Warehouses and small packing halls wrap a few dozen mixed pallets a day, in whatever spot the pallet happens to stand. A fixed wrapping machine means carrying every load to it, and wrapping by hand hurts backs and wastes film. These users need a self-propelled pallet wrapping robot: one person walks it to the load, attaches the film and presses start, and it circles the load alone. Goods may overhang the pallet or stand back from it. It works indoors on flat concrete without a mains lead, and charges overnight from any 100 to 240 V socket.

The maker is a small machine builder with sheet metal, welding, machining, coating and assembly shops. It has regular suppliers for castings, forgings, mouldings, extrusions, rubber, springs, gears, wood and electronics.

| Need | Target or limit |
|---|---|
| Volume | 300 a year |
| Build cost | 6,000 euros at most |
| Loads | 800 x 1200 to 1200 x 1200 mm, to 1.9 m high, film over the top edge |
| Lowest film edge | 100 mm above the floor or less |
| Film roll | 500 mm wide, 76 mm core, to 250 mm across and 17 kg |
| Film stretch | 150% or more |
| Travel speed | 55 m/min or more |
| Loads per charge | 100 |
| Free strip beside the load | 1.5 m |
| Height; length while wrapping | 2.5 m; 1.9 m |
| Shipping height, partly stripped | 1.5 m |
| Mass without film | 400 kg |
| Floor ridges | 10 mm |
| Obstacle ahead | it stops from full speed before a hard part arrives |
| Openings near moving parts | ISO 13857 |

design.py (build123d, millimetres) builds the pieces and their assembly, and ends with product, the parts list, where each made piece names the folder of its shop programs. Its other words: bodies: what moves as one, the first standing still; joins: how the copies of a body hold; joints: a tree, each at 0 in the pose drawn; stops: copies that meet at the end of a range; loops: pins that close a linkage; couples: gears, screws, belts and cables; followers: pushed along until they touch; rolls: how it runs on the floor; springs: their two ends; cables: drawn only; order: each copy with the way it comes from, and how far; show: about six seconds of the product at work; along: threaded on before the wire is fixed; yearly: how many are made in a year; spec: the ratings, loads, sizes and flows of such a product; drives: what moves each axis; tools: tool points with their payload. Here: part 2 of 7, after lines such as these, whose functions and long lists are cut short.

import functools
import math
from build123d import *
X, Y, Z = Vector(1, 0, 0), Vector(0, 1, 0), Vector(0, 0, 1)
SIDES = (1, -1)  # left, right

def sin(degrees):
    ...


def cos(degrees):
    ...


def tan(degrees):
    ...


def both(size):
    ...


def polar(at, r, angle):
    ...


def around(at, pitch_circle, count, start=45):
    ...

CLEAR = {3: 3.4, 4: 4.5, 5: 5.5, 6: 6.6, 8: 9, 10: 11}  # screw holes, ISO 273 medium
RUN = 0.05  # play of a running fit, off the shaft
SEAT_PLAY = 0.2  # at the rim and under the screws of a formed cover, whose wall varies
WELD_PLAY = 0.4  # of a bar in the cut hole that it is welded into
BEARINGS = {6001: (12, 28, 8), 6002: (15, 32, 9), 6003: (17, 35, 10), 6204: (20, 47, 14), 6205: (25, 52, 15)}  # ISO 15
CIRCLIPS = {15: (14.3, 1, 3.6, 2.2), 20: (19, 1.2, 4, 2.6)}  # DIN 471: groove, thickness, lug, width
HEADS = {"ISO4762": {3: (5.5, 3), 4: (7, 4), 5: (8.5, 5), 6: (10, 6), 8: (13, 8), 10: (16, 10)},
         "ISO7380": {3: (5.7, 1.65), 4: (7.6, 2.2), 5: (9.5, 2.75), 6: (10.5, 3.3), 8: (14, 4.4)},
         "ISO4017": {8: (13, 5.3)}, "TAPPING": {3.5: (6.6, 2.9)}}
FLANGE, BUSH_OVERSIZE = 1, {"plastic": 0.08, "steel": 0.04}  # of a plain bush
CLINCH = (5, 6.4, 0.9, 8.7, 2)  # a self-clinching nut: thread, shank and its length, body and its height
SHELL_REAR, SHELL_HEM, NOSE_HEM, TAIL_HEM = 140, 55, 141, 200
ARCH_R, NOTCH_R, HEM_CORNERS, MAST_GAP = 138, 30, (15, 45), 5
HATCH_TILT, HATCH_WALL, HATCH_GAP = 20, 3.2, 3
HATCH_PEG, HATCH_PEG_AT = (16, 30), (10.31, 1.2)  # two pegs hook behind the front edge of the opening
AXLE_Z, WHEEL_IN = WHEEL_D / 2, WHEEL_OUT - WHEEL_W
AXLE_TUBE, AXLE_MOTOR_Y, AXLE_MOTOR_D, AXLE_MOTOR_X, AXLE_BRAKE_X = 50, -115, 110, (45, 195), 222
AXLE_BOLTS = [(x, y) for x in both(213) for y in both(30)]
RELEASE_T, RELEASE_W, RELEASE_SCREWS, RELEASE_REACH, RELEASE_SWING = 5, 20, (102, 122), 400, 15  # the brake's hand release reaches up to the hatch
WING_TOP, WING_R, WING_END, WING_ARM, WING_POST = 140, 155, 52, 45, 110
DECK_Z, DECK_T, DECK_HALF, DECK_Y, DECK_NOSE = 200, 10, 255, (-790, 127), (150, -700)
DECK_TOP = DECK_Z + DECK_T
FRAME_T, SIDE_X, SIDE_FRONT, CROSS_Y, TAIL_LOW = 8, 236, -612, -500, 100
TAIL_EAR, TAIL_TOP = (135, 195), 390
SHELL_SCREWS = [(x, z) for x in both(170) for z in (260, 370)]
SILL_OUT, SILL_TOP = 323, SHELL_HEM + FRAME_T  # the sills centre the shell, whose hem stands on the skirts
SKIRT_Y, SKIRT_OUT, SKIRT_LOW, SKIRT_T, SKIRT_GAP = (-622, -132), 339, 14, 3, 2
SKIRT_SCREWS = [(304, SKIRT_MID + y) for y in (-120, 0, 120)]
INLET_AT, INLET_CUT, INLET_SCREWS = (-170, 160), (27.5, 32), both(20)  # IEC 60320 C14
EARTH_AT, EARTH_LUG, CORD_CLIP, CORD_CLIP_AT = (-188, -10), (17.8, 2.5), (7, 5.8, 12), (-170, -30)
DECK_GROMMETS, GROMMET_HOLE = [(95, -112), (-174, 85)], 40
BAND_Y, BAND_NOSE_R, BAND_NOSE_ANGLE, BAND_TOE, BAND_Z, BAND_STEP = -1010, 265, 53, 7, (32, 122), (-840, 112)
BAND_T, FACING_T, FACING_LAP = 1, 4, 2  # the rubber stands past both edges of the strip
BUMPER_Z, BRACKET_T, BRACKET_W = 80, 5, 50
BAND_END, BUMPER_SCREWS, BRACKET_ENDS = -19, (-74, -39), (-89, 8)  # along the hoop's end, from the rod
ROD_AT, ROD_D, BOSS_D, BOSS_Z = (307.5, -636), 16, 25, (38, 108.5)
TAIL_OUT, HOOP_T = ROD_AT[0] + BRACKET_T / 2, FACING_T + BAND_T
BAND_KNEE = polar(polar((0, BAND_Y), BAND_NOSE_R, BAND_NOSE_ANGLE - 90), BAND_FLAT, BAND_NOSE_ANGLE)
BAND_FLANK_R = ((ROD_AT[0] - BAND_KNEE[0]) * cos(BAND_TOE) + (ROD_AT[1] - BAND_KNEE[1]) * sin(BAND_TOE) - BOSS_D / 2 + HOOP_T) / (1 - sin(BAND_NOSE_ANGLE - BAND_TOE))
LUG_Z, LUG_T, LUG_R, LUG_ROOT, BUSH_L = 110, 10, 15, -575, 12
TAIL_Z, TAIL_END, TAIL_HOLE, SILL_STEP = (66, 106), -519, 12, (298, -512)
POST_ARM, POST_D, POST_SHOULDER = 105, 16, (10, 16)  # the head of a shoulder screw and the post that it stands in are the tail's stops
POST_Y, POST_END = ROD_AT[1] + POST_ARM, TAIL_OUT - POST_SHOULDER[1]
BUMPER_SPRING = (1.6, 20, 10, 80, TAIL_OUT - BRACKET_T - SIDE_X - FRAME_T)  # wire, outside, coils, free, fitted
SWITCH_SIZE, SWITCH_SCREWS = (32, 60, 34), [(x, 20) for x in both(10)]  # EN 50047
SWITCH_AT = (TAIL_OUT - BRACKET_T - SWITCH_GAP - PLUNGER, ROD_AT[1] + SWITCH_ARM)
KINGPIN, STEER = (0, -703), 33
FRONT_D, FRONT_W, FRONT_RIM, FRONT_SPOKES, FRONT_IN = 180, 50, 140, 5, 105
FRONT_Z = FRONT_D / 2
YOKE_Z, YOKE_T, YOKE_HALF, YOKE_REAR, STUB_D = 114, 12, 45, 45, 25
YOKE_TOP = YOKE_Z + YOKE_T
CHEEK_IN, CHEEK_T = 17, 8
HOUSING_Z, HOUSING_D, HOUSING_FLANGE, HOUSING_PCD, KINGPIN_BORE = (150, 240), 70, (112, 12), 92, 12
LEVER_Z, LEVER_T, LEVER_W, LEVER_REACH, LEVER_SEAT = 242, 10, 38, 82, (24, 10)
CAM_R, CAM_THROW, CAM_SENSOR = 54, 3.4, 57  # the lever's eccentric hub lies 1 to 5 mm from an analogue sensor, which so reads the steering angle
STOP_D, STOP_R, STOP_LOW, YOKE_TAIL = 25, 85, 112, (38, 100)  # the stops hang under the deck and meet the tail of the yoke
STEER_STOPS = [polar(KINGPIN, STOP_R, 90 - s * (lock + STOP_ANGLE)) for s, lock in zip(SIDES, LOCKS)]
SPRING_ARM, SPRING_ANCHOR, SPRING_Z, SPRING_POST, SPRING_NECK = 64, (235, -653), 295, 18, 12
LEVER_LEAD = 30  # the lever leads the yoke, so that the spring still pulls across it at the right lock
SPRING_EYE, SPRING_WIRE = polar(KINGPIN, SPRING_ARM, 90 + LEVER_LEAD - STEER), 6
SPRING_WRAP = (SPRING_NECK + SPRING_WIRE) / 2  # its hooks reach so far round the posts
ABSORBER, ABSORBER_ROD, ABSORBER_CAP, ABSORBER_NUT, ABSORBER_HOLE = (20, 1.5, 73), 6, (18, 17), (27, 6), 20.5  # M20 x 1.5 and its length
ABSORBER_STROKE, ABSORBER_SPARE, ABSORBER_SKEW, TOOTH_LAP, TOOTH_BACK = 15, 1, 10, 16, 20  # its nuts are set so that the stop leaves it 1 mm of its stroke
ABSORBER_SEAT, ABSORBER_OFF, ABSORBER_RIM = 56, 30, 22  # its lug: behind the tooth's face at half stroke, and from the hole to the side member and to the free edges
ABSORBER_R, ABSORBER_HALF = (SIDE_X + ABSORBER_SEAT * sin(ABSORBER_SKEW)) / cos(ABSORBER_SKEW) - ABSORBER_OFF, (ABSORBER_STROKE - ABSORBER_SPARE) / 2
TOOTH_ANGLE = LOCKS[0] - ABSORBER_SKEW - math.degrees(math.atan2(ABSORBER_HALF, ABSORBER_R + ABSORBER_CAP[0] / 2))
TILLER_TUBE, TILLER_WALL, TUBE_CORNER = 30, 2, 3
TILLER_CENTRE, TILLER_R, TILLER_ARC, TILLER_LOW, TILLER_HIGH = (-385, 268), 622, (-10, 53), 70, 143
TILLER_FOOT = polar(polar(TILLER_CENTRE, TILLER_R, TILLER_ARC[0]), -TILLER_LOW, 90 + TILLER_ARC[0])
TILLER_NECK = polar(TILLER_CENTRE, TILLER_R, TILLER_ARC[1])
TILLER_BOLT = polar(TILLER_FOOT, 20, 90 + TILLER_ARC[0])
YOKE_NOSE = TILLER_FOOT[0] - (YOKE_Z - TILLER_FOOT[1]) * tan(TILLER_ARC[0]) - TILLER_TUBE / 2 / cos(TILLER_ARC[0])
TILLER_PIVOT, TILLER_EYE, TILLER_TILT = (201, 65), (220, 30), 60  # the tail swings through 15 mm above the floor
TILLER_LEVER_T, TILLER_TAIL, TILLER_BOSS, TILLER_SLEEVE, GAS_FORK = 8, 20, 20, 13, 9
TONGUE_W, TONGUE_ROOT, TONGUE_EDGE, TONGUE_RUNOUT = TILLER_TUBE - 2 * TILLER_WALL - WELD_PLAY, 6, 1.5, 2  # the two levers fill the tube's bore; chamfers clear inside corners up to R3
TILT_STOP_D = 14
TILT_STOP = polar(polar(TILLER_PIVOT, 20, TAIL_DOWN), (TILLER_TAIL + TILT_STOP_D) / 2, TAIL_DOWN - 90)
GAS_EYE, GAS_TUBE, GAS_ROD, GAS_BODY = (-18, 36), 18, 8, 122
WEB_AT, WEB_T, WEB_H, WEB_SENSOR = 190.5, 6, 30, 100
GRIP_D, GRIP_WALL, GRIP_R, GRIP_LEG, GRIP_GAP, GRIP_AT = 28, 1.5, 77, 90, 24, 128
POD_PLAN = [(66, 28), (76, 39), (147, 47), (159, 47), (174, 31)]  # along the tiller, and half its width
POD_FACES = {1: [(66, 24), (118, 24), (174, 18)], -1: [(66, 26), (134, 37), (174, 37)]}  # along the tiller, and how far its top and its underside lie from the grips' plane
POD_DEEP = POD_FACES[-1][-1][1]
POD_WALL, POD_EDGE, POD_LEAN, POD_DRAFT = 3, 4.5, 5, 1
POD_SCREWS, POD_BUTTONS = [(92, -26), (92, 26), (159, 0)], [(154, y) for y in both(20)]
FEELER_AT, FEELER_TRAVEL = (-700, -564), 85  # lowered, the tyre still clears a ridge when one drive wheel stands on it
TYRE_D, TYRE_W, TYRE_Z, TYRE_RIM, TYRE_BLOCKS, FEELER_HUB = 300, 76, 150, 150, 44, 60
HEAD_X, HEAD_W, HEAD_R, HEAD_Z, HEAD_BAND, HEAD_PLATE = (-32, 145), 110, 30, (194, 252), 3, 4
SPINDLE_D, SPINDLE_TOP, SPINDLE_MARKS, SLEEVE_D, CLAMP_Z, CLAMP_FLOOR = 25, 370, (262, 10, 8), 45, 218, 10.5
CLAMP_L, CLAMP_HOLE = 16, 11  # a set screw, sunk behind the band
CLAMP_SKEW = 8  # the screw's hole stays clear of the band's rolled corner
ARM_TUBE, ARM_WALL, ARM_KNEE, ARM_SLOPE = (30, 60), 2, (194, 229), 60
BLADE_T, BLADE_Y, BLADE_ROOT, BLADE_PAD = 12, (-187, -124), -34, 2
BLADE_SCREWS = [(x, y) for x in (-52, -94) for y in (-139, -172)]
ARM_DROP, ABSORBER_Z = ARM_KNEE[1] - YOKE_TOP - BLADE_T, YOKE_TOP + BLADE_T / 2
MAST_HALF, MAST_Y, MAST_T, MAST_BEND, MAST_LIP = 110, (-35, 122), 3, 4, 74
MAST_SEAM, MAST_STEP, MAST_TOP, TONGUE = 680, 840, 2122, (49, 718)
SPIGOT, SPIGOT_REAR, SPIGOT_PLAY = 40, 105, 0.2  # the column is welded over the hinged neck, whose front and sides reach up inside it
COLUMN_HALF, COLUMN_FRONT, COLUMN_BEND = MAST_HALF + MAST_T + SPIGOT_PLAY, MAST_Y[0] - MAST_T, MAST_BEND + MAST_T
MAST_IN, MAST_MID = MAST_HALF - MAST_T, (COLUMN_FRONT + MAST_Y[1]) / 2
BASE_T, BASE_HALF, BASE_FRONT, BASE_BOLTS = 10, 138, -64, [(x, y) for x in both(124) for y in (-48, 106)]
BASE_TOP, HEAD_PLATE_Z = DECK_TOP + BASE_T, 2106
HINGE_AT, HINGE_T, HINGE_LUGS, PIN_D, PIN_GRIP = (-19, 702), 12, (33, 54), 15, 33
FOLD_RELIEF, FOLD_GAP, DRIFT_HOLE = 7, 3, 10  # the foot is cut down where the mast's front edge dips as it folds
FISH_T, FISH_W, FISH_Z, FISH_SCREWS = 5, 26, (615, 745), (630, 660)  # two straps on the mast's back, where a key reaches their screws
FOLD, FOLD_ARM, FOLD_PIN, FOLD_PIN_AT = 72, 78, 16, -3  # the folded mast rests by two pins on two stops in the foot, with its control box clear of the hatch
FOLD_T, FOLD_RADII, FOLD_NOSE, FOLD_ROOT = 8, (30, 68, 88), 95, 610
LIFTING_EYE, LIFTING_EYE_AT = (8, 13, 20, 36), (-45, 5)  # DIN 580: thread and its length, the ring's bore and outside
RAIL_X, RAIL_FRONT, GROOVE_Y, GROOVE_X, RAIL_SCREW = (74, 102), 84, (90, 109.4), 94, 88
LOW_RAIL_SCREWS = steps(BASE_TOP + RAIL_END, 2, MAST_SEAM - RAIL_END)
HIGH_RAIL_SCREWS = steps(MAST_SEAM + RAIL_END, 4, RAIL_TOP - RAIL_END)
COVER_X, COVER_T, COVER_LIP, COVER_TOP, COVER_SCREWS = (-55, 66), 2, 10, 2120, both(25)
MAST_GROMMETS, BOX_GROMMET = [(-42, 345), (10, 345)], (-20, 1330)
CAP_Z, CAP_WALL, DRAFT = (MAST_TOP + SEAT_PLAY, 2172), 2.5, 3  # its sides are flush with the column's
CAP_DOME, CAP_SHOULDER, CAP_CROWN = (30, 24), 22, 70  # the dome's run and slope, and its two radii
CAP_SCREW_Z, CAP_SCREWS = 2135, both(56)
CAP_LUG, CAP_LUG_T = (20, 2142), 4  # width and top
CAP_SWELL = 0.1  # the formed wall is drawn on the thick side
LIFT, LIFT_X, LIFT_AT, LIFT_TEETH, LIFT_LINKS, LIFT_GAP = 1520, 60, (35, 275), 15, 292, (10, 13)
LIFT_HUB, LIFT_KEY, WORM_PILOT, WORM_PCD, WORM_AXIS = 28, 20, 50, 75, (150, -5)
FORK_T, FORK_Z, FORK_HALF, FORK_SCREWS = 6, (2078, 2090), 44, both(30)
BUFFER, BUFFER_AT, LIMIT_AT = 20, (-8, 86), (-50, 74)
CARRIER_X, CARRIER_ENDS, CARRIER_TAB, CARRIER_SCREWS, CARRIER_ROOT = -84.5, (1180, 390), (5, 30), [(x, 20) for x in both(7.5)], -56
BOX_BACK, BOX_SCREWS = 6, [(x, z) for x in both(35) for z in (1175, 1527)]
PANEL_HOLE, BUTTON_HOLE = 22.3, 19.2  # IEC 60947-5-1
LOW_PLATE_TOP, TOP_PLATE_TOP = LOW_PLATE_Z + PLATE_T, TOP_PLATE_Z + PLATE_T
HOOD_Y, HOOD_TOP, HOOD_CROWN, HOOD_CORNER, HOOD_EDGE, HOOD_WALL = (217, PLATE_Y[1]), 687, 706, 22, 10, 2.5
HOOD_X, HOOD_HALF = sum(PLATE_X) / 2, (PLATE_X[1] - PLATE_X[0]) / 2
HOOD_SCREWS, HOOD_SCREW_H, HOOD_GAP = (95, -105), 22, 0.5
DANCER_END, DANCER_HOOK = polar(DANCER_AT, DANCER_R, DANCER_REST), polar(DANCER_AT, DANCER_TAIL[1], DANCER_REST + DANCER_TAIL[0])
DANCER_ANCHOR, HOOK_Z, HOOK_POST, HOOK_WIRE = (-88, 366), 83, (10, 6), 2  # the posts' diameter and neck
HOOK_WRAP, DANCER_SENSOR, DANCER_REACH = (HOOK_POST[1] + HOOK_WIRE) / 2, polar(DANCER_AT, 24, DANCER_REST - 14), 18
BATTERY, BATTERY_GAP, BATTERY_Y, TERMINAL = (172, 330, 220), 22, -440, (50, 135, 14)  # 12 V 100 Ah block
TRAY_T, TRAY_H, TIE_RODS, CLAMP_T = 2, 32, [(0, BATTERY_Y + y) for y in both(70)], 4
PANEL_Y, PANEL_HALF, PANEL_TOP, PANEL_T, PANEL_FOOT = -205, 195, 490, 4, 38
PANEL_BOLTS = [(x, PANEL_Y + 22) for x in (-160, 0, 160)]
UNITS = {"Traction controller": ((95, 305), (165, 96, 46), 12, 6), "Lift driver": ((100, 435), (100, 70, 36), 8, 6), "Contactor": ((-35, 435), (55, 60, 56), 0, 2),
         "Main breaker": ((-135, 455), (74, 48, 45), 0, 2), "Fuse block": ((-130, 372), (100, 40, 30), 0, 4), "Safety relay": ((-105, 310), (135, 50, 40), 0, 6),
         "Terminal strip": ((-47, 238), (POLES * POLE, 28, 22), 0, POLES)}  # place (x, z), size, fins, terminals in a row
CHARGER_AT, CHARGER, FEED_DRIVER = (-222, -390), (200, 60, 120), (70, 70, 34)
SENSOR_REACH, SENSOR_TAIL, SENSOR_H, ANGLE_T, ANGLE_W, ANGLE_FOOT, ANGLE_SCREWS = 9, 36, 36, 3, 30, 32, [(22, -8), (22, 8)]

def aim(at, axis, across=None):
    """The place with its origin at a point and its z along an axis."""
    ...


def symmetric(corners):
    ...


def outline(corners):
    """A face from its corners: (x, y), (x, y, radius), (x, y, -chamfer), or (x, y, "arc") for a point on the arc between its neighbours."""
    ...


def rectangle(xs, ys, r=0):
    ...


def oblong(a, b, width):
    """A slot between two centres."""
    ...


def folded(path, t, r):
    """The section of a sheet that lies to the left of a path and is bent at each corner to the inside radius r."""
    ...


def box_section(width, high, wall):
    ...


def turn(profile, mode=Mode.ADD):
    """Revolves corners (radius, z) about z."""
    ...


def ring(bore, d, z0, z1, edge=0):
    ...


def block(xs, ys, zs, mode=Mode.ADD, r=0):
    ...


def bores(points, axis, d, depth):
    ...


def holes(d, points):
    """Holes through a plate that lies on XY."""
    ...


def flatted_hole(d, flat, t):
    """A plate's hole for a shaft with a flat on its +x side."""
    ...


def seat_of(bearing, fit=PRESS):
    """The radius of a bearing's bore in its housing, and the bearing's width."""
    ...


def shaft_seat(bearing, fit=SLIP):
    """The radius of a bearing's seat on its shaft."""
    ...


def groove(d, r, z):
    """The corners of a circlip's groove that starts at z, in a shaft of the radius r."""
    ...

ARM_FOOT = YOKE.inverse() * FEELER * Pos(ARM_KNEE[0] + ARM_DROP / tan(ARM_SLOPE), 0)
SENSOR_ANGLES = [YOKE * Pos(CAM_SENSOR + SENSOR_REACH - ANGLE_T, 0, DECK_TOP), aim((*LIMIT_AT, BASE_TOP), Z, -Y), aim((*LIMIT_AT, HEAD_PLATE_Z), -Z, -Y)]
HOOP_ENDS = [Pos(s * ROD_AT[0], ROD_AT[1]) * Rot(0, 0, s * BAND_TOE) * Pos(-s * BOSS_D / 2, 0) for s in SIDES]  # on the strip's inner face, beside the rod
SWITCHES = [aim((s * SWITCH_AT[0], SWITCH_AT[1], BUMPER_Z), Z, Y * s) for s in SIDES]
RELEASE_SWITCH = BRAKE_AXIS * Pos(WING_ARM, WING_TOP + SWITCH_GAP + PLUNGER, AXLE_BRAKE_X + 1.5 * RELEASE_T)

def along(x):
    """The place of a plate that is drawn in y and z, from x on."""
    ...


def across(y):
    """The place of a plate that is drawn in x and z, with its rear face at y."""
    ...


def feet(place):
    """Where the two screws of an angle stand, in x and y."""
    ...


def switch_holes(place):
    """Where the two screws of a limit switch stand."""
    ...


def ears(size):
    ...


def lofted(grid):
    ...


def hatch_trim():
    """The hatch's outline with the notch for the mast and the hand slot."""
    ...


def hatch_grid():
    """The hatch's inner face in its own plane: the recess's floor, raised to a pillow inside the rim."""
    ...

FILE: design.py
def make_hatch():
    with BuildPart() as hatch:
        add(Solid.thicken(lofted(hatch_grid()), HATCH_WALL, normal_override=Z))
        extrude(hatch_trim(), 900, mode=Mode.INTERSECT)
    return hatch.part


def make_hatch_peg():
    with BuildPart() as peg:
        ring(0, HATCH_PEG[0], -HATCH_PEG[1], 0)
    return peg.part


def cap_body(inset=0, down=0):
    """The mast cap's outside, or with its wall as inset its inside: drafted sides, a round shoulder, and a dome that levels out for the beacon."""
    top, (run, slope) = CAP_Z[1] - CAP_Z[0], CAP_DOME

    def side_view(half):
        shoulder = top - run * tan(slope)
        edge = half - shoulder * tan(DRAFT)
        lean, fall = (90 - DRAFT + slope) / 2, inset / cos((90 - DRAFT - slope) / 2)
        return outline(symmetric([(half - inset / cos(DRAFT) + down * tan(DRAFT), -down), (edge - fall * sin(lean), shoulder - fall * cos(lean), CAP_SHOULDER - inset),
                                  (edge - run - inset * tan(slope / 2), top - inset, CAP_CROWN - inset)]))
    with BuildPart() as body:
        extrude(Plane.XZ * side_view(COLUMN_HALF), 2 * COLUMN_HALF, both=True)
        extrude(Plane.YZ * side_view(MAST_MID - COLUMN_FRONT), 2 * COLUMN_HALF, both=True, mode=Mode.INTERSECT)
        fillet([edge for edge in body.edges() if min(abs(edge.center().X), abs(edge.center().Y)) > 1], COLUMN_BEND + MAST_T - inset)
    return body.part


def round_cap(inset, z):
    """The places of the cap's four screws at a height, so far inside the column's faces, and the way out at each."""
    return [((x, COLUMN_FRONT - MAST_MID + inset, z), -Y) for x in CAP_SCREWS] + [((s * (COLUMN_HALF - inset), 0, z), X * s) for s in SIDES]


CAP_SEATS = round_cap((CAP_SCREW_Z - CAP_Z[0] - HEADS["ISO7380"][5][0] / 2) * tan(DRAFT) - SEAT_PLAY - CAP_SWELL, CAP_SCREW_Z - CAP_Z[0])
CAP_LUGS = round_cap(CAP_WALL + (CAP_LUG[1] - CAP_Z[0]) * tan(DRAFT) + SEAT_PLAY, CAP_SCREW_Z - CAP_Z[0])


def make_mast_cap():
    with BuildPart() as cap:
        add(cap_body())
        add(cap_body(CAP_WALL), mode=Mode.SUBTRACT)
        for at, out in CAP_SEATS:
            bores([at], -out, CLEAR[5], 8)
        holes(20.5, [(0, 0)])  # for the beacon
    return cap.part


def hood_body(inset=0, down=0):
    """The carriage hood's outside, or with its wall as inset its inside: drafted walls under a roof that arches from end to end."""
    grow, rise = down * tan(DRAFT) - inset, HOOD_CROWN - HOOD_TOP
    roof = (HOOD_HALF ** 2 + rise ** 2) / (2 * rise)
    with BuildPart() as body:
        with BuildSketch(Plane.XY.offset(-down)):
            RectangleRounded(2 * (HOOD_HALF + grow), HOOD_Y[1] - HOOD_Y[0] + 2 * grow, HOOD_CORNER + grow)
        extrude(amount=HOOD_CROWN - TOP_PLATE_TOP + down + 5, taper=DRAFT)
        with Locations(aim((0, 0, HOOD_CROWN - TOP_PLATE_TOP - roof), Y, X)):
            Cylinder(roof - inset, 400, mode=Mode.INTERSECT)
        fillet(body.faces().sort_by(Axis.Z)[-1].edges(), HOOD_EDGE - inset)
    return body.part


HOOD_FACE = (HOOD_Y[1] - HOOD_Y[0]) / 2 + SEAT_PLAY - (HOOD_SCREW_H - HEADS["ISO7380"][5][0] / 2) * tan(DRAFT)
HOOD_SEATS = [((x - HOOD_X, s * HOOD_FACE, HOOD_SCREW_H), Y * s) for x, s in zip(HOOD_SCREWS, (-1, 1))]


def make_hood():
    with BuildPart() as hood:
        add(hood_body(down=-HOOD_GAP))
        add(hood_body(HOOD_WALL), mode=Mode.SUBTRACT)
        for at, out in HOOD_SEATS:
            bores([at], -out, CLEAR[5], 8)
    return hood.part


# ======== Chassis
def make_deck():
    with BuildPart() as deck:
        extrude(outline(symmetric([(DECK_NOSE[0], DECK_Y[0], 20), (DECK_HALF, DECK_NOSE[1], 20), (DECK_HALF, DECK_Y[1])])), DECK_T)
        holes(HOUSING_D + WELD_PLAY, [KINGPIN])
        holes(CLEAR[8], around(KINGPIN, HOUSING_PCD, 4))
        holes(STOP_D + WELD_PLAY, STEER_STOPS)
        holes(SPRING_POST + WELD_PLAY, [SPRING_ANCHOR])
        holes(CLEAR[10], AXLE_BOLTS)
        holes(GROMMET_HOLE, DECK_GROMMETS)
        slot = [(AXLE_BRAKE_X + RELEASE_T / 2, AXLE_MOTOR_Y + y) for y in (RELEASE_W / 2, -RELEASE_W / 2 - (DECK_TOP - AXLE_Z) * tan(RELEASE_SWING))]
        extrude(oblong(*slot, DECK_T), DECK_T, mode=Mode.SUBTRACT)  # for the brake's release
        holes(10, BASE_BOLTS)
        holes(8, TIE_RODS)
        holes(6, PANEL_BOLTS)
        holes(5, [*feet(SENSOR_ANGLES[0]), EARTH_AT, (CORD_CLIP_AT[0] + CORD_CLIP[2], CORD_CLIP_AT[1])])
        holes(4, [(CHARGER_AT[0], CHARGER_AT[1] + y) for y, _ in ears(CHARGER)])
    return deck.part


def make_side_member():
    notch, top = AXLE_TUBE / 2 + 12, AXLE_Z + AXLE_TUBE / 2 + 10
    with BuildPart() as member:
        extrude(outline([(SIDE_FRONT, SHELL_HEM), (-notch, SHELL_HEM, 8), (-notch, top, 25), (notch, top, 25), (notch, TAIL_LOW, 8),
                         (DECK_Y[1], TAIL_LOW), (DECK_Y[1], DECK_Z), (SIDE_FRONT, DECK_Z)]), FRAME_T)
        block([SWITCH_AT[1] + y for y in both(SWITCH_SIZE[0] / 2 + 2)], (0, SILL_TOP + SWITCH_SIZE[2] + 4), (0, FRAME_T), Mode.SUBTRACT, 4)  # for the bumper's switch
        holes(POST_D + WELD_PLAY, [(POST_Y, BUMPER_Z)])
    return member.part


def make_cross_member():
    with BuildPart() as member:
        extrude(rectangle(both(SIDE_X), (SHELL_HEM + 15, DECK_Z)), FRAME_T)
    return member.part


def make_tail_plate():
    with BuildPart() as plate:
        extrude(outline(symmetric([(DECK_HALF, TAIL_LOW, 10), (DECK_HALF, TAIL_HEM - 2), (TAIL_EAR[1], TAIL_HEM - 2, 10), (TAIL_EAR[1], TAIL_TOP, 15), (TAIL_EAR[0], TAIL_TOP, 15), (TAIL_EAR[0], DECK_TOP, 10)])), FRAME_T)
        with BuildSketch():
            with Locations(INLET_AT):
                RectangleRounded(*INLET_CUT, 2)
        extrude(amount=FRAME_T, mode=Mode.SUBTRACT)
        holes(6, SHELL_SCREWS)
        holes(CLEAR[3], [(INLET_AT[0] + x, INLET_AT[1]) for x in INLET_SCREWS])
    return plate.part


def make_sill():
    inner, rear = SIDE_X + FRAME_T, SKIRT_Y[1] - 10
    with BuildPart() as sill:
        extrude(outline([(inner, SIDE_FRONT), (SILL_STEP[0], SIDE_FRONT, 10), (*SILL_STEP, 5), (SILL_OUT, SILL_STEP[1], 10), (SILL_OUT, rear, 10), (inner, rear)]), FRAME_T)
        holes(6, SKIRT_SCREWS)
        holes(4, [(p.X, p.Y) for p in switch_holes(SWITCHES[0])])
    return sill.part


def make_rod_lug():
    inner = SIDE_X + FRAME_T
    with BuildPart() as lug:
        extrude(outline([(inner, SIDE_FRONT), polar(ROD_AT, LUG_R, -120), (*polar(ROD_AT, LUG_R, -30), "arc"), polar(ROD_AT, LUG_R, 55), (inner, LUG_ROOT)]), LUG_T)
        holes(ROD_D, [ROD_AT])
    return lug.part


def make_release_lever():
    knee = math.degrees(math.asin(WING_TOP / WING_R))
    with BuildPart() as lever:
        with BuildSketch():
            add(rectangle(both(RELEASE_W / 2), (RELEASE_SCREWS[0] - 10, RELEASE_REACH), 4))
            add(outline([(0, WING_TOP), polar((0, 0), WING_R, knee), (*polar((0, 0), WING_R, (knee + WING_END) / 2), "arc"), polar((0, 0), WING_R, WING_END), (0, RELEASE_SCREWS[0] - 5)]))
            with Locations((0, RELEASE_REACH)):
                Circle(RELEASE_W)
        extrude(amount=RELEASE_T)
        holes(CLEAR[5], [(0, r) for r in RELEASE_SCREWS])
    return lever.part


def make_switch_post():
    with BuildPart() as post:
        (front, rear), top = [RELEASE_SWITCH.position.Y + y for y in both(SWITCH_SIZE[0] / 2 + 2)], DECK_TOP + WING_POST
        extrude(outline([(front, DECK_TOP), (rear, DECK_TOP), (rear, top, 6), (front, top, 6)]), FRAME_T)
        holes(4, [(p.Y, p.Z) for p in switch_holes(RELEASE_SWITCH)])
    return post.part


def make_skirt():
    (front, rear), r, bend = SKIRT_Y, HEM_CORNERS[1] + SKIRT_GAP, SHELL_HEM - SKIRT_T - MAST_BEND
    corner = (-ARCH_R - HEM_CORNERS[1], SHELL_HEM + HEM_CORNERS[1])
    step, low = corner[0] - SKIRT_T, bend - SKIRT_T
    with BuildPart() as skirt:
        extrude(across(step) * folded([(SKIRT_OUT, SKIRT_LOW), (SKIRT_OUT, SHELL_HEM), (SKIRT_SCREWS[0][0] - 14, SHELL_HEM)], SKIRT_T, MAST_BEND), step - front, dir=-Y)
        extrude(along(SKIRT_OUT - SKIRT_T) * outline([(step, SKIRT_LOW), (rear, SKIRT_LOW, 3), (rear, corner[1]), polar(corner, r, 0), (*polar(corner, r, -45), "arc"),
                                                      polar(corner, r, -90), (corner[0], low), (step, low)]), SKIRT_T, dir=X)  # a horn fills the shell's round corner before the wheel
        holes(CLEAR[6], SKIRT_SCREWS)
    return skirt.part


def make_right_skirt():
    with BuildPart() as skirt:
        add(mirror(make_skirt(), Plane.YZ, mode=Mode.PRIVATE))
    return skirt.part


def make_steering_stop():
    with BuildPart() as stop:
        ring(0, STOP_D, 0, DECK_TOP - STOP_LOW)
    return stop.part


def make_absorber_lug():
    top = DECK_Z - ABSORBER_Z
    with BuildPart() as lug:
        extrude(outline([(ABSORBER_OFF, -ABSORBER_RIM), (ABSORBER_OFF, top), (-ABSORBER_RIM, top), (-ABSORBER_RIM, -ABSORBER_RIM, ABSORBER_RIM)]), LUG_T)
        holes(ABSORBER_HOLE, [(0, 0)])
    return lug.part


def spring_post(length, d=SPRING_POST, neck=SPRING_NECK, wire=SPRING_WIRE):
    """A post with a neck for the hook of a spring, which lies at z = 0."""
    r, half = d / 2, wire / 2 + 0.5
    turn([(0, -length), (r, -length, -1), (r, -half), (neck / 2, -half), (neck / 2, half), (r, half), (r, half + wire, -1), (0, half + wire)])


def make_anchor_post():
    with BuildPart() as post:
        spring_post(SPRING_Z - DECK_Z)
    return post.part


def make_lever_post():
    with BuildPart() as post:
        spring_post(SPRING_Z - LEVER_Z)
    return post.part


def make_battery_tray():
    x, y = BATTERY[0] + BATTERY_GAP / 2 + 2 * TRAY_T, BATTERY[1] / 2 + 2 * TRAY_T
    with BuildPart() as tray:
        for plane, half, length in ((Plane.XZ, x, y), (Plane.YZ, y, x)):
            extrude(plane * folded([(-half, TRAY_H), (-half, 0), (half, 0), (half, TRAY_H)], TRAY_T, TRAY_T), length - 4 * TRAY_T, both=True)
        holes(CLEAR[8], [(a, b - BATTERY_Y) for a, b in TIE_RODS])
    return tray.part


def make_battery_clamp():
    with BuildPart() as clamp:
        extrude(rectangle(both(45), both(95), 12), CLAMP_T)
        holes(CLEAR[8], [(a, b - BATTERY_Y) for a, b in TIE_RODS])
    return clamp.part


def make_drive_panel():
    front = PANEL_Y - PANEL_T
    with BuildPart() as panel:
        extrude(Plane.YZ * folded([(front, PANEL_TOP), (front, DECK_TOP), (front + PANEL_FOOT, DECK_TOP)], PANEL_T, MAST_BEND), PANEL_HALF, both=True)
        bores([(*p, DECK_TOP) for p in PANEL_BOLTS], Z, CLEAR[6], PANEL_T)
        bores([(x + ear, front, z) for (x, z), size, *_ in UNITS.values() for ear, _ in ears(size)], Y, 4, PANEL_T)
    return panel.part


def angle(height, hole_height, hole):
    extrude(Plane.XZ * folded([(0, height), (0, 0), (ANGLE_FOOT, 0)], ANGLE_T, MAST_BEND), ANGLE_W / 2, both=True)
    holes(CLEAR[5], ANGLE_SCREWS)
    bores([(0, 0, hole_height)], X, hole, ANGLE_T)


def make_sensor_angle():
    with BuildPart() as bracket:
        angle(SENSOR_H + 14, SENSOR_H, 12)  # M12 x 1
    return bracket.part


def make_hood_angle():
    with BuildPart() as bracket:
        angle(HOOD_SCREW_H + 12, HOOD_SCREW_H, CLINCH[1])
    return bracket.part


# ======== Bumper
def bumper_line(inset):
    """The hoop's plan about the centre of its nose, so far inside its outer face."""
    knee, nose, side = BAND_NOSE_ANGLE - 90, BAND_NOSE_R - inset, BAND_FLANK_R - inset
    centre = polar((BAND_KNEE[0], BAND_KNEE[1] - BAND_Y), -BAND_FLANK_R, knee)
    end = (Pos(0, -BAND_Y) * HOOP_ENDS[0] * Pos(HOOP_T - inset, BAND_END)).position
    left = [(end.X, end.Y), polar(centre, side, BAND_TOE), (*polar(centre, side, (knee + BAND_TOE) / 2), "arc"), polar(centre, side, knee), polar((0, 0), nose, knee)]
    return left + [(0, -nose, "arc")] + symmetric(left)[len(left):]


def bumper_strip(inset, t, lap, hole):
    low, top, step = BAND_Z[0] + lap, BAND_Z[1] - lap, BAND_STEP[1] - lap
    extrude(Plane.XY.offset(low) * outline(bumper_line(inset) + bumper_line(inset + t)[::-1]), top - low)
    start, rear = BAND_STEP[0] - BAND_Y, ROD_AT[1] - BAND_Y
    extrude(Plane.YZ * outline([(start, top), (start + 20, step), (rear, step), (rear, top)]), BAND_FLANK_R, both=True, mode=Mode.SUBTRACT)
    with Locations(*[Pos(0, -BAND_Y) * end * aim((0, y, BUMPER_Z), X) for end in HOOP_ENDS for y in BUMPER_SCREWS]):
        Cylinder(hole / 2, 3 * HOOP_T, mode=Mode.SUBTRACT)


def make_bumper_band():
    with BuildPart() as band:
        bumper_strip(FACING_T, BAND_T, FACING_LAP, CLEAR[6])
    return band.part


def make_bumper_facing():
    with BuildPart() as facing:
        bumper_strip(0, FACING_T, 0, 12)  # the screws' heads lie sunk in it
    return facing.part


def make_bumper_bracket():
    with BuildPart() as bracket:
        extrude(rectangle(BRACKET_ENDS, [BUMPER_Z + z for z in both(BRACKET_W / 2)], 6), BRACKET_T)
        holes(CLEAR[6], [(y, BUMPER_Z) for y in BUMPER_SCREWS])
    return bracket.part


def make_bumper_tail():
    root, (low, high) = ROD_AT[1] + BOSS_D / 2, TAIL_Z
    with BuildPart() as tail:
        extrude(outline([(root, low), (TAIL_END, low, 6), (TAIL_END, 2 * BUMPER_Z - low, 6), (root, high)]), BRACKET_T)
        holes(TAIL_HOLE, [(POST_Y, BUMPER_Z)])
    return tail.part


def make_bumper_boss():
    with BuildPart() as boss:
        ring(ROD_D + 2, BOSS_D, *BOSS_Z, 0.5)
    return boss.part


def make_bumper_rod():
    low = BOSS_Z[0] - FLANGE
    with BuildPart() as rod:
        ring(0, ROD_D - RUN, low, LUG_Z + LUG_T, 0.8)
        bores([(0, 0, low)], Z, 8, 23)
    return rod.part


def make_bumper_post():
    with BuildPart() as post:
        ring(0, POST_D, SIDE_X, POST_END, 0.5)
        bores([(0, 0, POST_END)], -Z, 8, 18)
    return post.part

def coil(wire, outside, coils, free, fitted):
    inside = outside - 2 * wire
    ring(inside, outside, 0, fitted)
    if free < fitted:  # it pulls, and has a hook at each end
        for end, inward in ((0, 1), (fitted, -1)):
            block(both(inside / 2 - 0.5), both(outside), (end, end + inward * inside), Mode.SUBTRACT)
            block(both(inside / 2), both(wire / 2), (end, end + inward * wire / 2))


def make_bumper_spring():
    with BuildPart() as spring:
        coil(*BUMPER_SPRING)
    return spring.part


# ======== Steering
STEER_SPRING = (SPRING_WIRE, 50, 19, 196, round(math.dist(SPRING_EYE, SPRING_ANCHOR) + 2 * SPRING_WRAP, 1))
DANCER_SPRING = (HOOK_WIRE, 16, 14, 55, round(math.dist(DANCER_HOOK, DANCER_ANCHOR) + 2 * HOOK_WRAP, 1))  # for a film pull of 30 to 110 N


def make_steering_spring():
    with BuildPart() as spring:
        coil(*STEER_SPRING)
    return spring.part


def make_kingpin_housing():
    (low, high), (seat, width), r = HOUSING_Z, seat_of(6205), HOUSING_D / 2
    rim, under, neck = HOUSING_FLANGE[0] / 2, DECK_Z - HOUSING_FLANGE[1], round(seat) - 3
    with BuildPart() as housing:
        turn([(seat, low, -0.5), (r, low, -1), (r, under), (rim, under, -1), (rim, DECK_Z, -1), (r, DECK_Z), (r, high, -1), (seat, high, -0.5),
              (seat, high - width), (neck, high - width), (neck, low + width), (seat, low + width)])
        bores([(*p, under) for p in around((0, 0), HOUSING_PCD, 4)], Z, 8, HOUSING_FLANGE[1])
    return housing.part


def make_kingpin():
    seat, neck, bore = shaft_seat(6205), (LEVER_SEAT[0] - RUN) / 2, KINGPIN_BORE / 2
    shoulder, relief, top = LEVER_Z - 0.5, LEVER_Z + LEVER_T - 3, LEVER_Z + LEVER_T + 23
    with BuildPart() as pin:
        turn([(bore, YOKE_Z, -1), (15, YOKE_Z, -1), (15, YOKE_TOP), (17, YOKE_TOP), (17, HOUSING_Z[0]), (seat, HOUSING_Z[0]), (seat, shoulder, -0.2), (neck, shoulder),
              (neck, relief), (8.8, relief), (8.8, relief + 3), (10, relief + 3), (10, top, -1), (bore, top, -1)])  # M20 x 1.5 at the top
        block((LEVER_SEAT[1], 20), both(20), (shoulder, relief), Mode.SUBTRACT)  # flat for the lever
    return pin.part


def make_kingpin_spacer():
    with BuildPart() as spacer:
        ring(26, 32, 0, HOUSING_Z[1] - HOUSING_Z[0] - 2 * BEARINGS[6205][2], 0.5)
    return spacer.part


def make_steering_lever():
    with BuildPart() as lever:
        with BuildSketch():
            with Locations(polar((0, 0), CAM_THROW, 90 - STEER)):
                Circle(CAM_R)
            add(Rot(0, 0, LEVER_LEAD) * rectangle(both(LEVER_W / 2), (0, LEVER_REACH), 6))
        extrude(amount=LEVER_T)
        flatted_hole(*LEVER_SEAT, LEVER_T)
        holes(SPRING_POST + WELD_PLAY, [polar((0, 0), SPRING_ARM, 90 + LEVER_LEAD)])
    return lever.part


def make_yoke_plate():
    nose, wing = CHEEK_IN + CHEEK_T + 8, BLADE_SCREWS[-1][0] - 16
    with BuildPart() as plate:
        tail = symmetric([(YOKE_HALF, YOKE_REAR, 15), (YOKE_TAIL[0] / 2, YOKE_REAR, 10), (YOKE_TAIL[0] / 2, YOKE_TAIL[1], 5)])
        extrude(outline([*tail, (-YOKE_HALF, BLADE_Y[1] + 30, 20), (wing, BLADE_Y[1], 10), (wing, BLADE_Y[0], 10),
                         (-YOKE_HALF, BLADE_Y[0], 8), (-nose, -YOKE_NOSE, 5), (nose, -YOKE_NOSE, 5), (YOKE_HALF, BLADE_Y[1], 50)]), YOKE_T)
        holes(30 + WELD_PLAY, [(0, 0)])
        holes(CLEAR[8], BLADE_SCREWS)
    return plate.part


def make_yoke_cheek():
    (x, y), tail, low = TILLER_PIVOT, 6 - YOKE_REAR, GAS_EYE[1] - 15
    with BuildPart() as cheek:
        extrude(outline([(tail, YOKE_Z), (tail, low, 12), (GAS_EYE[0] + 20, low, 12), (40, 54, 30), (x + 17, y - 23, 16), (x + 17, y + 10, 10),
                         (x - 3, y + 26, 15), (x - 3, YOKE_Z)]), CHEEK_T)
        holes(STUB_D + WELD_PLAY, [(0, FRONT_Z)])
        holes(TILT_STOP_D + WELD_PLAY, [TILT_STOP])
        holes(12.1, [TILLER_PIVOT])
        holes(8.1, [GAS_EYE])
    return cheek.part


def make_sensor_web():
    with BuildPart() as web:
        extrude(rectangle(both(CHEEK_IN), (YOKE_Z - WEB_H, YOKE_Z)), WEB_T)
        holes(12, [(0, WEB_SENSOR)])  # M12 x 1
    return web.part


def make_tilt_stop():
    with BuildPart() as stop:
        ring(0, TILT_STOP_D, *both(CHEEK_IN + CHEEK_T))
    return stop.part


def wheel_spacer(hub):
    """The tube between the inner rings of a wheel's two bearings."""
    bore, _, width = BEARINGS[6204]
    ring(bore + 0.5, 28, width, hub - width, 0.5)


def make_front_spacer():
    with BuildPart() as spacer:
        wheel_spacer(FRONT_W)
    return spacer.part


def make_feeler_spacer():
    with BuildPart() as spacer:
        wheel_spacer(FEELER_HUB)
    return spacer.part


def make_stub_axle():
    seat, clip = shaft_seat(6204), FRONT_IN + FRONT_W
    with BuildPart() as axle:
        turn([(0, CHEEK_IN), (STUB_D / 2, CHEEK_IN, -1), (STUB_D / 2, FRONT_IN), (seat, FRONT_IN), *groove(20, seat, clip), (seat, clip + 4, -0.8), (0, clip + 4)])
    return axle.part


# ======== Tiller
def make_tiller_tube():
    start, end = TILLER_ARC
    with BuildPart() as tube:
        with BuildLine() as path:
            Line(TILLER_FOOT, polar(TILLER_CENTRE, TILLER_R, start))
            CenterArc(TILLER_CENTRE, TILLER_R, start, end - start)
            Line(TILLER_NECK, polar(TILLER_NECK, TILLER_HIGH, 90 + end))
        sweep(aim((*TILLER_FOOT, 0), (-sin(start), cos(start), 0), Z) * box_section(TILLER_TUBE, TILLER_TUBE, TILLER_WALL), path.line)
        bores([(*TILLER_BOLT, -TILLER_TUBE)], Z, 8.5, 2 * TILLER_TUBE)
    return tube.part


def tiller_lever_blank():
    up, half = 90 + TILLER_ARC[0], TONGUE_W / 2
    root, tip = polar(TILLER_FOOT, -TONGUE_ROOT, up), polar(TILLER_FOOT, TILLER_LOW - 4, up)
    with BuildPart() as blank:
        with BuildSketch():
            add(outline([polar(root, half, up + 90), polar(TILLER_PIVOT, 14, 160), polar(TILLER_PIVOT, 14, -10), polar(root, half, up - 90),
                         (*polar(tip, half, up - 90), -3), (*polar(tip, half, up + 90), -3)]))  # the tongue goes up into the tube
            add(oblong(TILLER_PIVOT, TILLER_EYE, TILLER_TAIL))
            with Locations(TILLER_PIVOT):
                Circle(TILLER_BOSS / 2 + 6)
        extrude(amount=TILLER_LEVER_T)
        holes(TILLER_BOSS + 0.2, [TILLER_PIVOT])
        holes(TILLER_SLEEVE, [TILLER_BOLT])
        holes(8.1, [TILLER_EYE])
    return blank.part


def tongue_edges():
    """The tongue's two long edges, each from below the tube's mouth to beyond the tip, on the line of the chamfer's apex."""
    up, aside = 90 + TILLER_ARC[0], TONGUE_W / 2 + TONGUE_RUNOUT - TONGUE_EDGE
    return [[polar(polar(TILLER_FOOT, s, up), aside, up + 90 * side) for s in (-TONGUE_ROOT / 2, TILLER_LOW)] for side in SIDES]


def make_tiller_lever():
    r = TONGUE_RUNOUT
    with BuildPart() as lever:
        add(tiller_lever_blank())
        for start, end in tongue_edges():
            run = Vector(*end) - Vector(*start)
            for z, out in ((TILLER_LEVER_T, Z), (0, -Z)):
                place = aim((*start, z), out, run.normalized())
                extrude(place * along(0) * outline([(0, -r), (r, 0), (-r, 0)]), run.length, dir=run, mode=Mode.SUBTRACT)
                revolve(place * Plane.YZ.location * outline([(0, -r), (r, 0), (0, 0)]), Axis(place.position, out), 180, mode=Mode.SUBTRACT)
    return lever.part


def make_tiller_boss():
    with BuildPart() as boss:
        ring(14, TILLER_BOSS, *both(CHEEK_IN - FLANGE - 0.2), 0.5)
    return boss.part


def make_tiller_sleeve():
    with BuildPart() as sleeve:
        ring(8.5, TILLER_SLEEVE + BUSH_OVERSIZE["steel"], *both(TILLER_TUBE / 2 - TILLER_WALL - 0.1), 0.5)
    return sleeve.part


def make_eye_spacer():
    with BuildPart() as spacer:
        ring(8.2, 14, 0, CHEEK_IN - GAS_FORK / 2, 0.5)
    return spacer.part


def make_grip():
    with BuildPart() as grip:
        with BuildLine() as path:
            Line((GRIP_R, 0), (GRIP_R, GRIP_LEG))
            CenterArc((0, GRIP_LEG), GRIP_R, 0, 180)
            Line((-GRIP_R, GRIP_LEG), (-GRIP_R, GRIP_GAP))
        with BuildSketch(aim((GRIP_R, 0, 0), Y, X)):
            Circle(GRIP_D / 2)
            Circle(GRIP_D / 2 - GRIP_WALL, mode=Mode.SUBTRACT)
        sweep(path=path.line)
    return grip.part


def pod_body(way, wall=0):
    """The outside of one faceted half of the switch pod, above or below the plane of the grips, or with its wall its inside."""
    face, start = [(x, way * (z - POD_EDGE)) for x, z in POD_FACES[way]], -way * POD_EDGE
    with BuildPart() as body:
        with BuildSketch(Plane.XY.offset(start)):
            add(outline(POD_PLAN + [(x, -y) for x, y in POD_PLAN[::-1]]))
            offset(amount=POD_EDGE * (sin(POD_LEAN) - 1) / cos(POD_LEAN), kind=Kind.INTERSECTION)
        extrude(amount=way * (POD_DEEP + POD_EDGE), taper=POD_LEAN)
        extrude(Plane.XZ * outline([(face[0][0], 2 * start), *face, (face[-1][0], 2 * start)]), POD_PLAN[-1][0], both=True, mode=Mode.INTERSECT)
        offset(amount=POD_EDGE - wall, kind=Kind.ARC)  # grown to size, which rounds every edge
        split(bisect_by=Plane.XY, keep=Keep.TOP if way > 0 else Keep.BOTTOM)
    return body.part


def pod_cones(way, d, start, draft, mode=Mode.ADD, end=POD_DEEP):
    """Drafted bosses, wells or pilot holes at the pod's screws, of the diameter d where they start."""
    with Locations(*[aim((*p, way * start), Z * way) for p in POD_SCREWS]):
        Cone(d / 2, d / 2 + (end - start) * tan(draft), end - start, align=(Align.CENTER, Align.CENTER, Align.MIN), mode=mode)


def pod_half(way, boss):
    with BuildPart(mode=Mode.PRIVATE) as room:
        add(pod_body(way, POD_WALL))
        pod_cones(way, boss, 0, POD_DRAFT, Mode.SUBTRACT)
        fillet([edge for edge in room.edges(Select.LAST) if edge.is_closed and abs(edge.center().Z) > 1], POD_WALL / 3)
    add(pod_body(way))
    add(room.part, mode=Mode.SUBTRACT)
    half = TILLER_TUBE / 2 + 0.2
    notch = outline(symmetric([(half, -half), (half * (1 + tan(POD_DRAFT)), 0), (half, half)]))
    extrude(along(POD_PLAN[0][0]) * notch, 2 * POD_WALL, dir=X, mode=Mode.SUBTRACT)
    bores([(GRIP_AT, -GRIP_LEG, 0)], Y, GRIP_D + 0.4, 2 * GRIP_LEG)


def make_pod_top():
    with BuildPart() as pilots:  # cored down into the wall, so that the bosses leave no sink marks
        pod_cones(1, 2.9, 0, -0.6)
        add(pod_body(1, 0.7 * POD_WALL), mode=Mode.INTERSECT)
    with BuildPart() as top:
        pod_half(1, 7)
        add(pilots.part, mode=Mode.SUBTRACT)
    return top.part


def make_pod_bottom():
    with BuildPart() as bottom:
        pod_half(-1, 11)
        bores([(*p, 0) for p in POD_SCREWS], -Z, 3.9, POD_WALL)
        pod_cones(-1, 7.2, POD_WALL, POD_DRAFT, Mode.SUBTRACT)
        bores([(*p, -POD_DEEP) for p in POD_BUTTONS], Z, BUTTON_HOLE, POD_WALL)
    return bottom.part


# ======== Feeler
def make_feeler_blade():
    (front, rear), long, wide = BLADE_Y, ARM_TUBE[0] / 2 / sin(ARM_SLOPE) + BLADE_PAD, ARM_TUBE[1] / 2 + BLADE_PAD
    foot, *pad = [tuple((ARM_FOOT * Pos(x, y)).position)[:2] for x, y in ((0, 0), (long, wide), (-long, wide), (-long, -wide))]
    tip = polar((0, 0), TOOTH_LAP - ABSORBER_R, TOOTH_ANGLE)
    tooth = [(tip[0] + TOOTH_BACK, rear, 10), (*tip, 4), (rear / tan(TOOTH_ANGLE), rear, 60)]  # for the shock absorber
    with BuildPart() as blade:
        extrude(outline([(BLADE_ROOT, front, 8), (BLADE_ROOT, rear, 8), *tooth, (foot[0] + 2.5 * wide, rear, 60), *[(*p, 4) for p in pad], (foot[0] + 3 * wide, front, 60)]), BLADE_T)
        holes(8, BLADE_SCREWS)
        holes(12, [foot])  # drains the arm
    return blade.part


def mitred_tube(length, start, end):
    """A length of the arm's tube along z, its ends cut at these angles."""
    extrude(Plane.XY.offset(-ARM_TUBE[0]) * box_section(*ARM_TUBE, ARM_WALL), length + 2 * ARM_TUBE[0])
    split(bisect_by=Plane((0, 0, 0), z_dir=(-sin(start), 0, cos(start))), keep=Keep.TOP)
    split(bisect_by=Plane((0, 0, length), z_dir=(-sin(end), 0, cos(end))), keep=Keep.BOTTOM)


def make_feeler_neck():
    with BuildPart() as neck:
        mitred_tube(ARM_KNEE[0] - HEAD_X[1], 0, ARM_SLOPE / 2)
    return neck.part


def make_feeler_strut():
    with BuildPart() as strut:
        mitred_tube(ARM_DROP / sin(ARM_SLOPE), -ARM_SLOPE / 2, 90 - ARM_SLOPE)
    return strut.part


def make_head_plate():
    with BuildPart() as plate:
        extrude(rectangle((HEAD_X[0] + HEAD_BAND, HEAD_X[1] - HEAD_BAND), both(HEAD_W / 2 - HEAD_BAND), HEAD_R - HEAD_BAND), HEAD_PLATE)
        holes(SLEEVE_D + WELD_PLAY, [(0, 0)])
    return plate.part


def make_head_band():
    (near, far), y = HEAD_X, HEAD_W / 2
    with BuildPart() as band:
        extrude(Plane.XY.offset(HEAD_Z[0]) * folded([(far, 0.5), (far, y), (near, y), (near, -y), (far, -y), (far, -0.5)], HEAD_BAND, HEAD_R - HEAD_BAND), HEAD_Z[1] - HEAD_Z[0])
        bores([(y * tan(CLAMP_SKEW), -y, CLAMP_Z)], Y, CLAMP_HOLE, HEAD_BAND)
    return band.part


def make_spindle_sleeve():
    with BuildPart() as sleeve:
        ring(SPINDLE_D, SLEEVE_D, *HEAD_Z, 0.8)
        bores([(0, 0, CLAMP_Z)], X, 10, SLEEVE_D)
    return sleeve.part


def make_feeler_spindle():
    seat, r, (first, pitch, count) = shaft_seat(6204), (SPINDLE_D - RUN) / 2, SPINDLE_MARKS
    low, high = TYRE_Z - FEELER_HUB / 2, TYRE_Z + FEELER_HUB / 2
    ticks = [p for k in range(count) for z in [first + k * pitch] for p in ((r, z), (r - 0.3, z), (r - 0.3, z + 0.8), (r, z + 0.8))]
    with BuildPart() as spindle:
        turn([(0, low - 4), (seat, low - 4, -0.8), *groove(20, seat, low - CIRCLIPS[20][1] - 0.1), (seat, high), (r, high), *ticks, (r, SPINDLE_TOP, -1), (0, SPINDLE_TOP)])
        extrude(Plane.YZ.offset(CLAMP_FLOOR) * oblong((0, CLAMP_Z + 0.1), (0, CLAMP_Z + FEELER_TRAVEL - 0.1), 10.2), 5, dir=X, mode=Mode.SUBTRACT)  # the clamp screw's track
    return spindle.part


# ======== Mast
def mast_section(low, high, rail_screws, half=MAST_HALF, front=MAST_Y[0], bend=MAST_BEND):
    path = [(-MAST_LIP, MAST_Y[1]), (-half, MAST_Y[1]), (-half, front), (half, front), (half, MAST_Y[1]), (MAST_LIP, MAST_Y[1])]
    extrude(Plane.XY.offset(low) * folded(path, MAST_T, bend), high - low)
    bores([(x, MAST_Y[1], z) for x in both(RAIL_SCREW) for z in rail_screws if low < z < high], -Y, CLEAR[5], MAST_T)


def make_mast_foot():
    with BuildPart() as foot:
        mast_section(BASE_TOP, MAST_SEAM, LOW_RAIL_SCREWS)
        low, rise = MAST_SEAM - FOLD_RELIEF, 2 * HINGE_AT[0] - MAST_Y[0]
        extrude(Plane.YZ * outline([(MAST_Y[0], low), (rise - 4, low), (rise + 4, MAST_SEAM), (MAST_Y[0], MAST_SEAM)]), MAST_HALF, both=True, mode=Mode.SUBTRACT)
        extrude(across(MAST_Y[0] + MAST_T) * outline(symmetric([(TONGUE[0], low), (*TONGUE, 4)])), MAST_T)
        bores([(x, MAST_Y[1], z) for x in both(RAIL_SCREW) for z in FISH_SCREWS], -Y, CLEAR[6], MAST_T)
        bores([(MAST_IN, *LIFT_AT)], X, WORM_PILOT + 0.3, MAST_T)
        bores([(MAST_IN, *p) for p in around(LIFT_AT, WORM_PCD, 4)], X, CLEAR[6], MAST_T)
        bores([(x, MAST_Y[0], z) for x, z in MAST_GROMMETS], Y, GROMMET_HOLE, MAST_T)
    return foot.part


def make_mast_neck():
    with BuildPart() as neck:
        mast_section(MAST_SEAM, MAST_STEP + SPIGOT, HIGH_RAIL_SCREWS)
        block(both(MAST_HALF), (SPIGOT_REAR, MAST_Y[1]), (MAST_STEP, MAST_STEP + SPIGOT), Mode.SUBTRACT)  # the column's lips stand on the neck's
        extrude(across(MAST_Y[0] + MAST_T) * outline(symmetric([(TONGUE[0] + 2, MAST_SEAM), (TONGUE[0] + 2, TONGUE[1] + FOLD_GAP, 5)])), MAST_T, mode=Mode.SUBTRACT)
        bores([(-MAST_HALF, *HINGE_AT)], X, DRIFT_HOLE, 2 * MAST_HALF)  # the hinge pins are driven out through these
    return neck.part


def make_mast():
    with BuildPart() as mast:
        mast_section(MAST_STEP, MAST_TOP, HIGH_RAIL_SCREWS, COLUMN_HALF, COLUMN_FRONT, COLUMN_BEND)
        bores([(CARRIER_X + x, COLUMN_FRONT, CARRIER_ENDS[0] + z) for x, z in CARRIER_SCREWS], Y, CLEAR[3], MAST_T)
        bores([(x, COLUMN_FRONT, z) for x, z in BOX_SCREWS], Y, CLEAR[6], MAST_T)
        bores([(BOX_GROMMET[0], COLUMN_FRONT, BOX_GROMMET[1])], Y, GROMMET_HOLE, MAST_T)
    return mast.part


def cover_seat():
    """What the mast's base and head share: two tapped holes for the cover, and a notch for each of its lips."""
    bores([(x, MAST_Y[1], BASE_T / 2) for x in COVER_SCREWS], -Y, 5, 12)
    for x in COVER_X:
        block([x + d for d in both(BASE_T / 2 + 1)], [MAST_Y[1] + d for d in both(COVER_LIP)], (0, BASE_T), Mode.SUBTRACT, 2)


def make_mast_base():
    with BuildPart() as base:
        extrude(rectangle(both(BASE_HALF), (BASE_FRONT, MAST_Y[1]), 10), BASE_T)
        holes(CLEAR[10], BASE_BOLTS)
        holes(6, [BUFFER_AT])
        holes(5, feet(SENSOR_ANGLES[1]))
        cover_seat()
    return base.part


def make_mast_head():
    half, front, rear = COLUMN_HALF - MAST_T - 0.2, MAST_Y[0] + 0.2, MAST_Y[1] - MAST_T - 0.2
    with BuildPart() as head:
        extrude(outline([(half, front, -6), (half, rear, -6), (COVER_X[1], rear), (COVER_X[1], MAST_Y[1]), (COVER_X[0], MAST_Y[1]), (COVER_X[0], rear), (-half, rear, -6), (-half, front, -6)]), BASE_T)
        holes(CLEAR[8], [(LIFT_X, LIFT_AT[0] + y) for y in FORK_SCREWS])
        holes(8, [(LIFT_X, LIFT_AT[0])])  # for the screw that jacks the idler's bridge against the two that draw it up
        holes(LIFTING_EYE[0], [LIFTING_EYE_AT])
        holes(24, [(0, MAST_MID)])  # for the beacon's lead
        holes(6, [BUFFER_AT])
        holes(5, feet(SENSOR_ANGLES[2]))
        cover_seat()
    return head.part


def make_cap_lug():
    half, foot, top = CAP_LUG[0] / 2, HEAD_PLATE_Z + BASE_T - CAP_SCREW_Z, CAP_LUG[1] - CAP_SCREW_Z
    with BuildPart() as lug:
        extrude(outline(symmetric([(half, foot), (half, top, 4)])), CAP_LUG_T)
        holes(5, [(0, 0)])
    return lug.part


def make_hinge_lug():
    (y, z), wall = HINGE_AT, MAST_Y[0] + MAST_T
    with BuildPart() as lug:
        extrude(outline([(wall, z - 16), (y + 16, z - 16, 15), (y + 16, z + 16, 15), (wall, z + 16)]), HINGE_T)
        holes(PIN_D + 0.3, [HINGE_AT])
    return lug.part


def make_clip_pin():
    r, thickness, end = PIN_D / 2, CIRCLIPS[PIN_D][1] + 0.1, PIN_GRIP / 2 + 4
    with BuildPart() as pin:
        turn([(0, -end), (r, -end, -0.8), *groove(PIN_D, r, -PIN_GRIP / 2 - thickness), *groove(PIN_D, r, PIN_GRIP / 2), (r, end, -0.8), (0, end)])
    return pin.part


def make_fish_plate():
    with BuildPart() as plate:
        extrude(rectangle(both(FISH_W / 2), FISH_Z, 5), FISH_T)
        holes(CLEAR[6], [(0, z) for z in FISH_SCREWS])
    return plate.part


def make_fold_stop():
    """A quadrant that the fold pin rides round, up to its nose; its hollow leaves the hinge free."""
    (hollow, rim, nose), rest, root = FOLD_RADII, FOLD_PIN_AT + FOLD, -50
    face = [polar(polar(HINGE_AT, r, rest), FOLD_PIN / 2, rest + 90) for r in (math.sqrt(rim ** 2 - FOLD_PIN ** 2 / 4), nose)]
    foot = polar(HINGE_AT, hollow, root)
    with BuildPart() as stop:
        extrude(outline([(foot[0], FOLD_ROOT, 8), (HINGE_AT[0] + rim, FOLD_ROOT, 8), polar(HINGE_AT, rim, 0), (*polar(HINGE_AT, rim, rest / 2), "arc"), face[0], (*face[1], 3),
                         (*polar(HINGE_AT, nose, FOLD_NOSE), 8), polar(HINGE_AT, hollow, FOLD_NOSE), (*polar(HINGE_AT, hollow, 0), "arc"), foot]), FOLD_T)
    return stop.part


def make_fold_pin():
    with BuildPart() as pin:
        ring(0, FOLD_PIN, 0, FOLD_T)
    return pin.part


def rail(low, high, screws):
    """A length of the extruded guide rail, about its middle."""
    (inner, outer), rear, middle = RAIL_X, MAST_Y[1] - MAST_T, (low + high) / 2
    extrude(outline([(inner, RAIL_FRONT), (outer, RAIL_FRONT), (outer, rear), (inner, rear), (inner, GROOVE_Y[1]), (GROOVE_X, GROOVE_Y[1]), (GROOVE_X, GROOVE_Y[0]), (inner, GROOVE_Y[0])]),
            (high - low) / 2, both=True)
    bores([(RAIL_SCREW, rear, z - middle) for z in screws], -Y, 5, rear - GROOVE_Y[1])
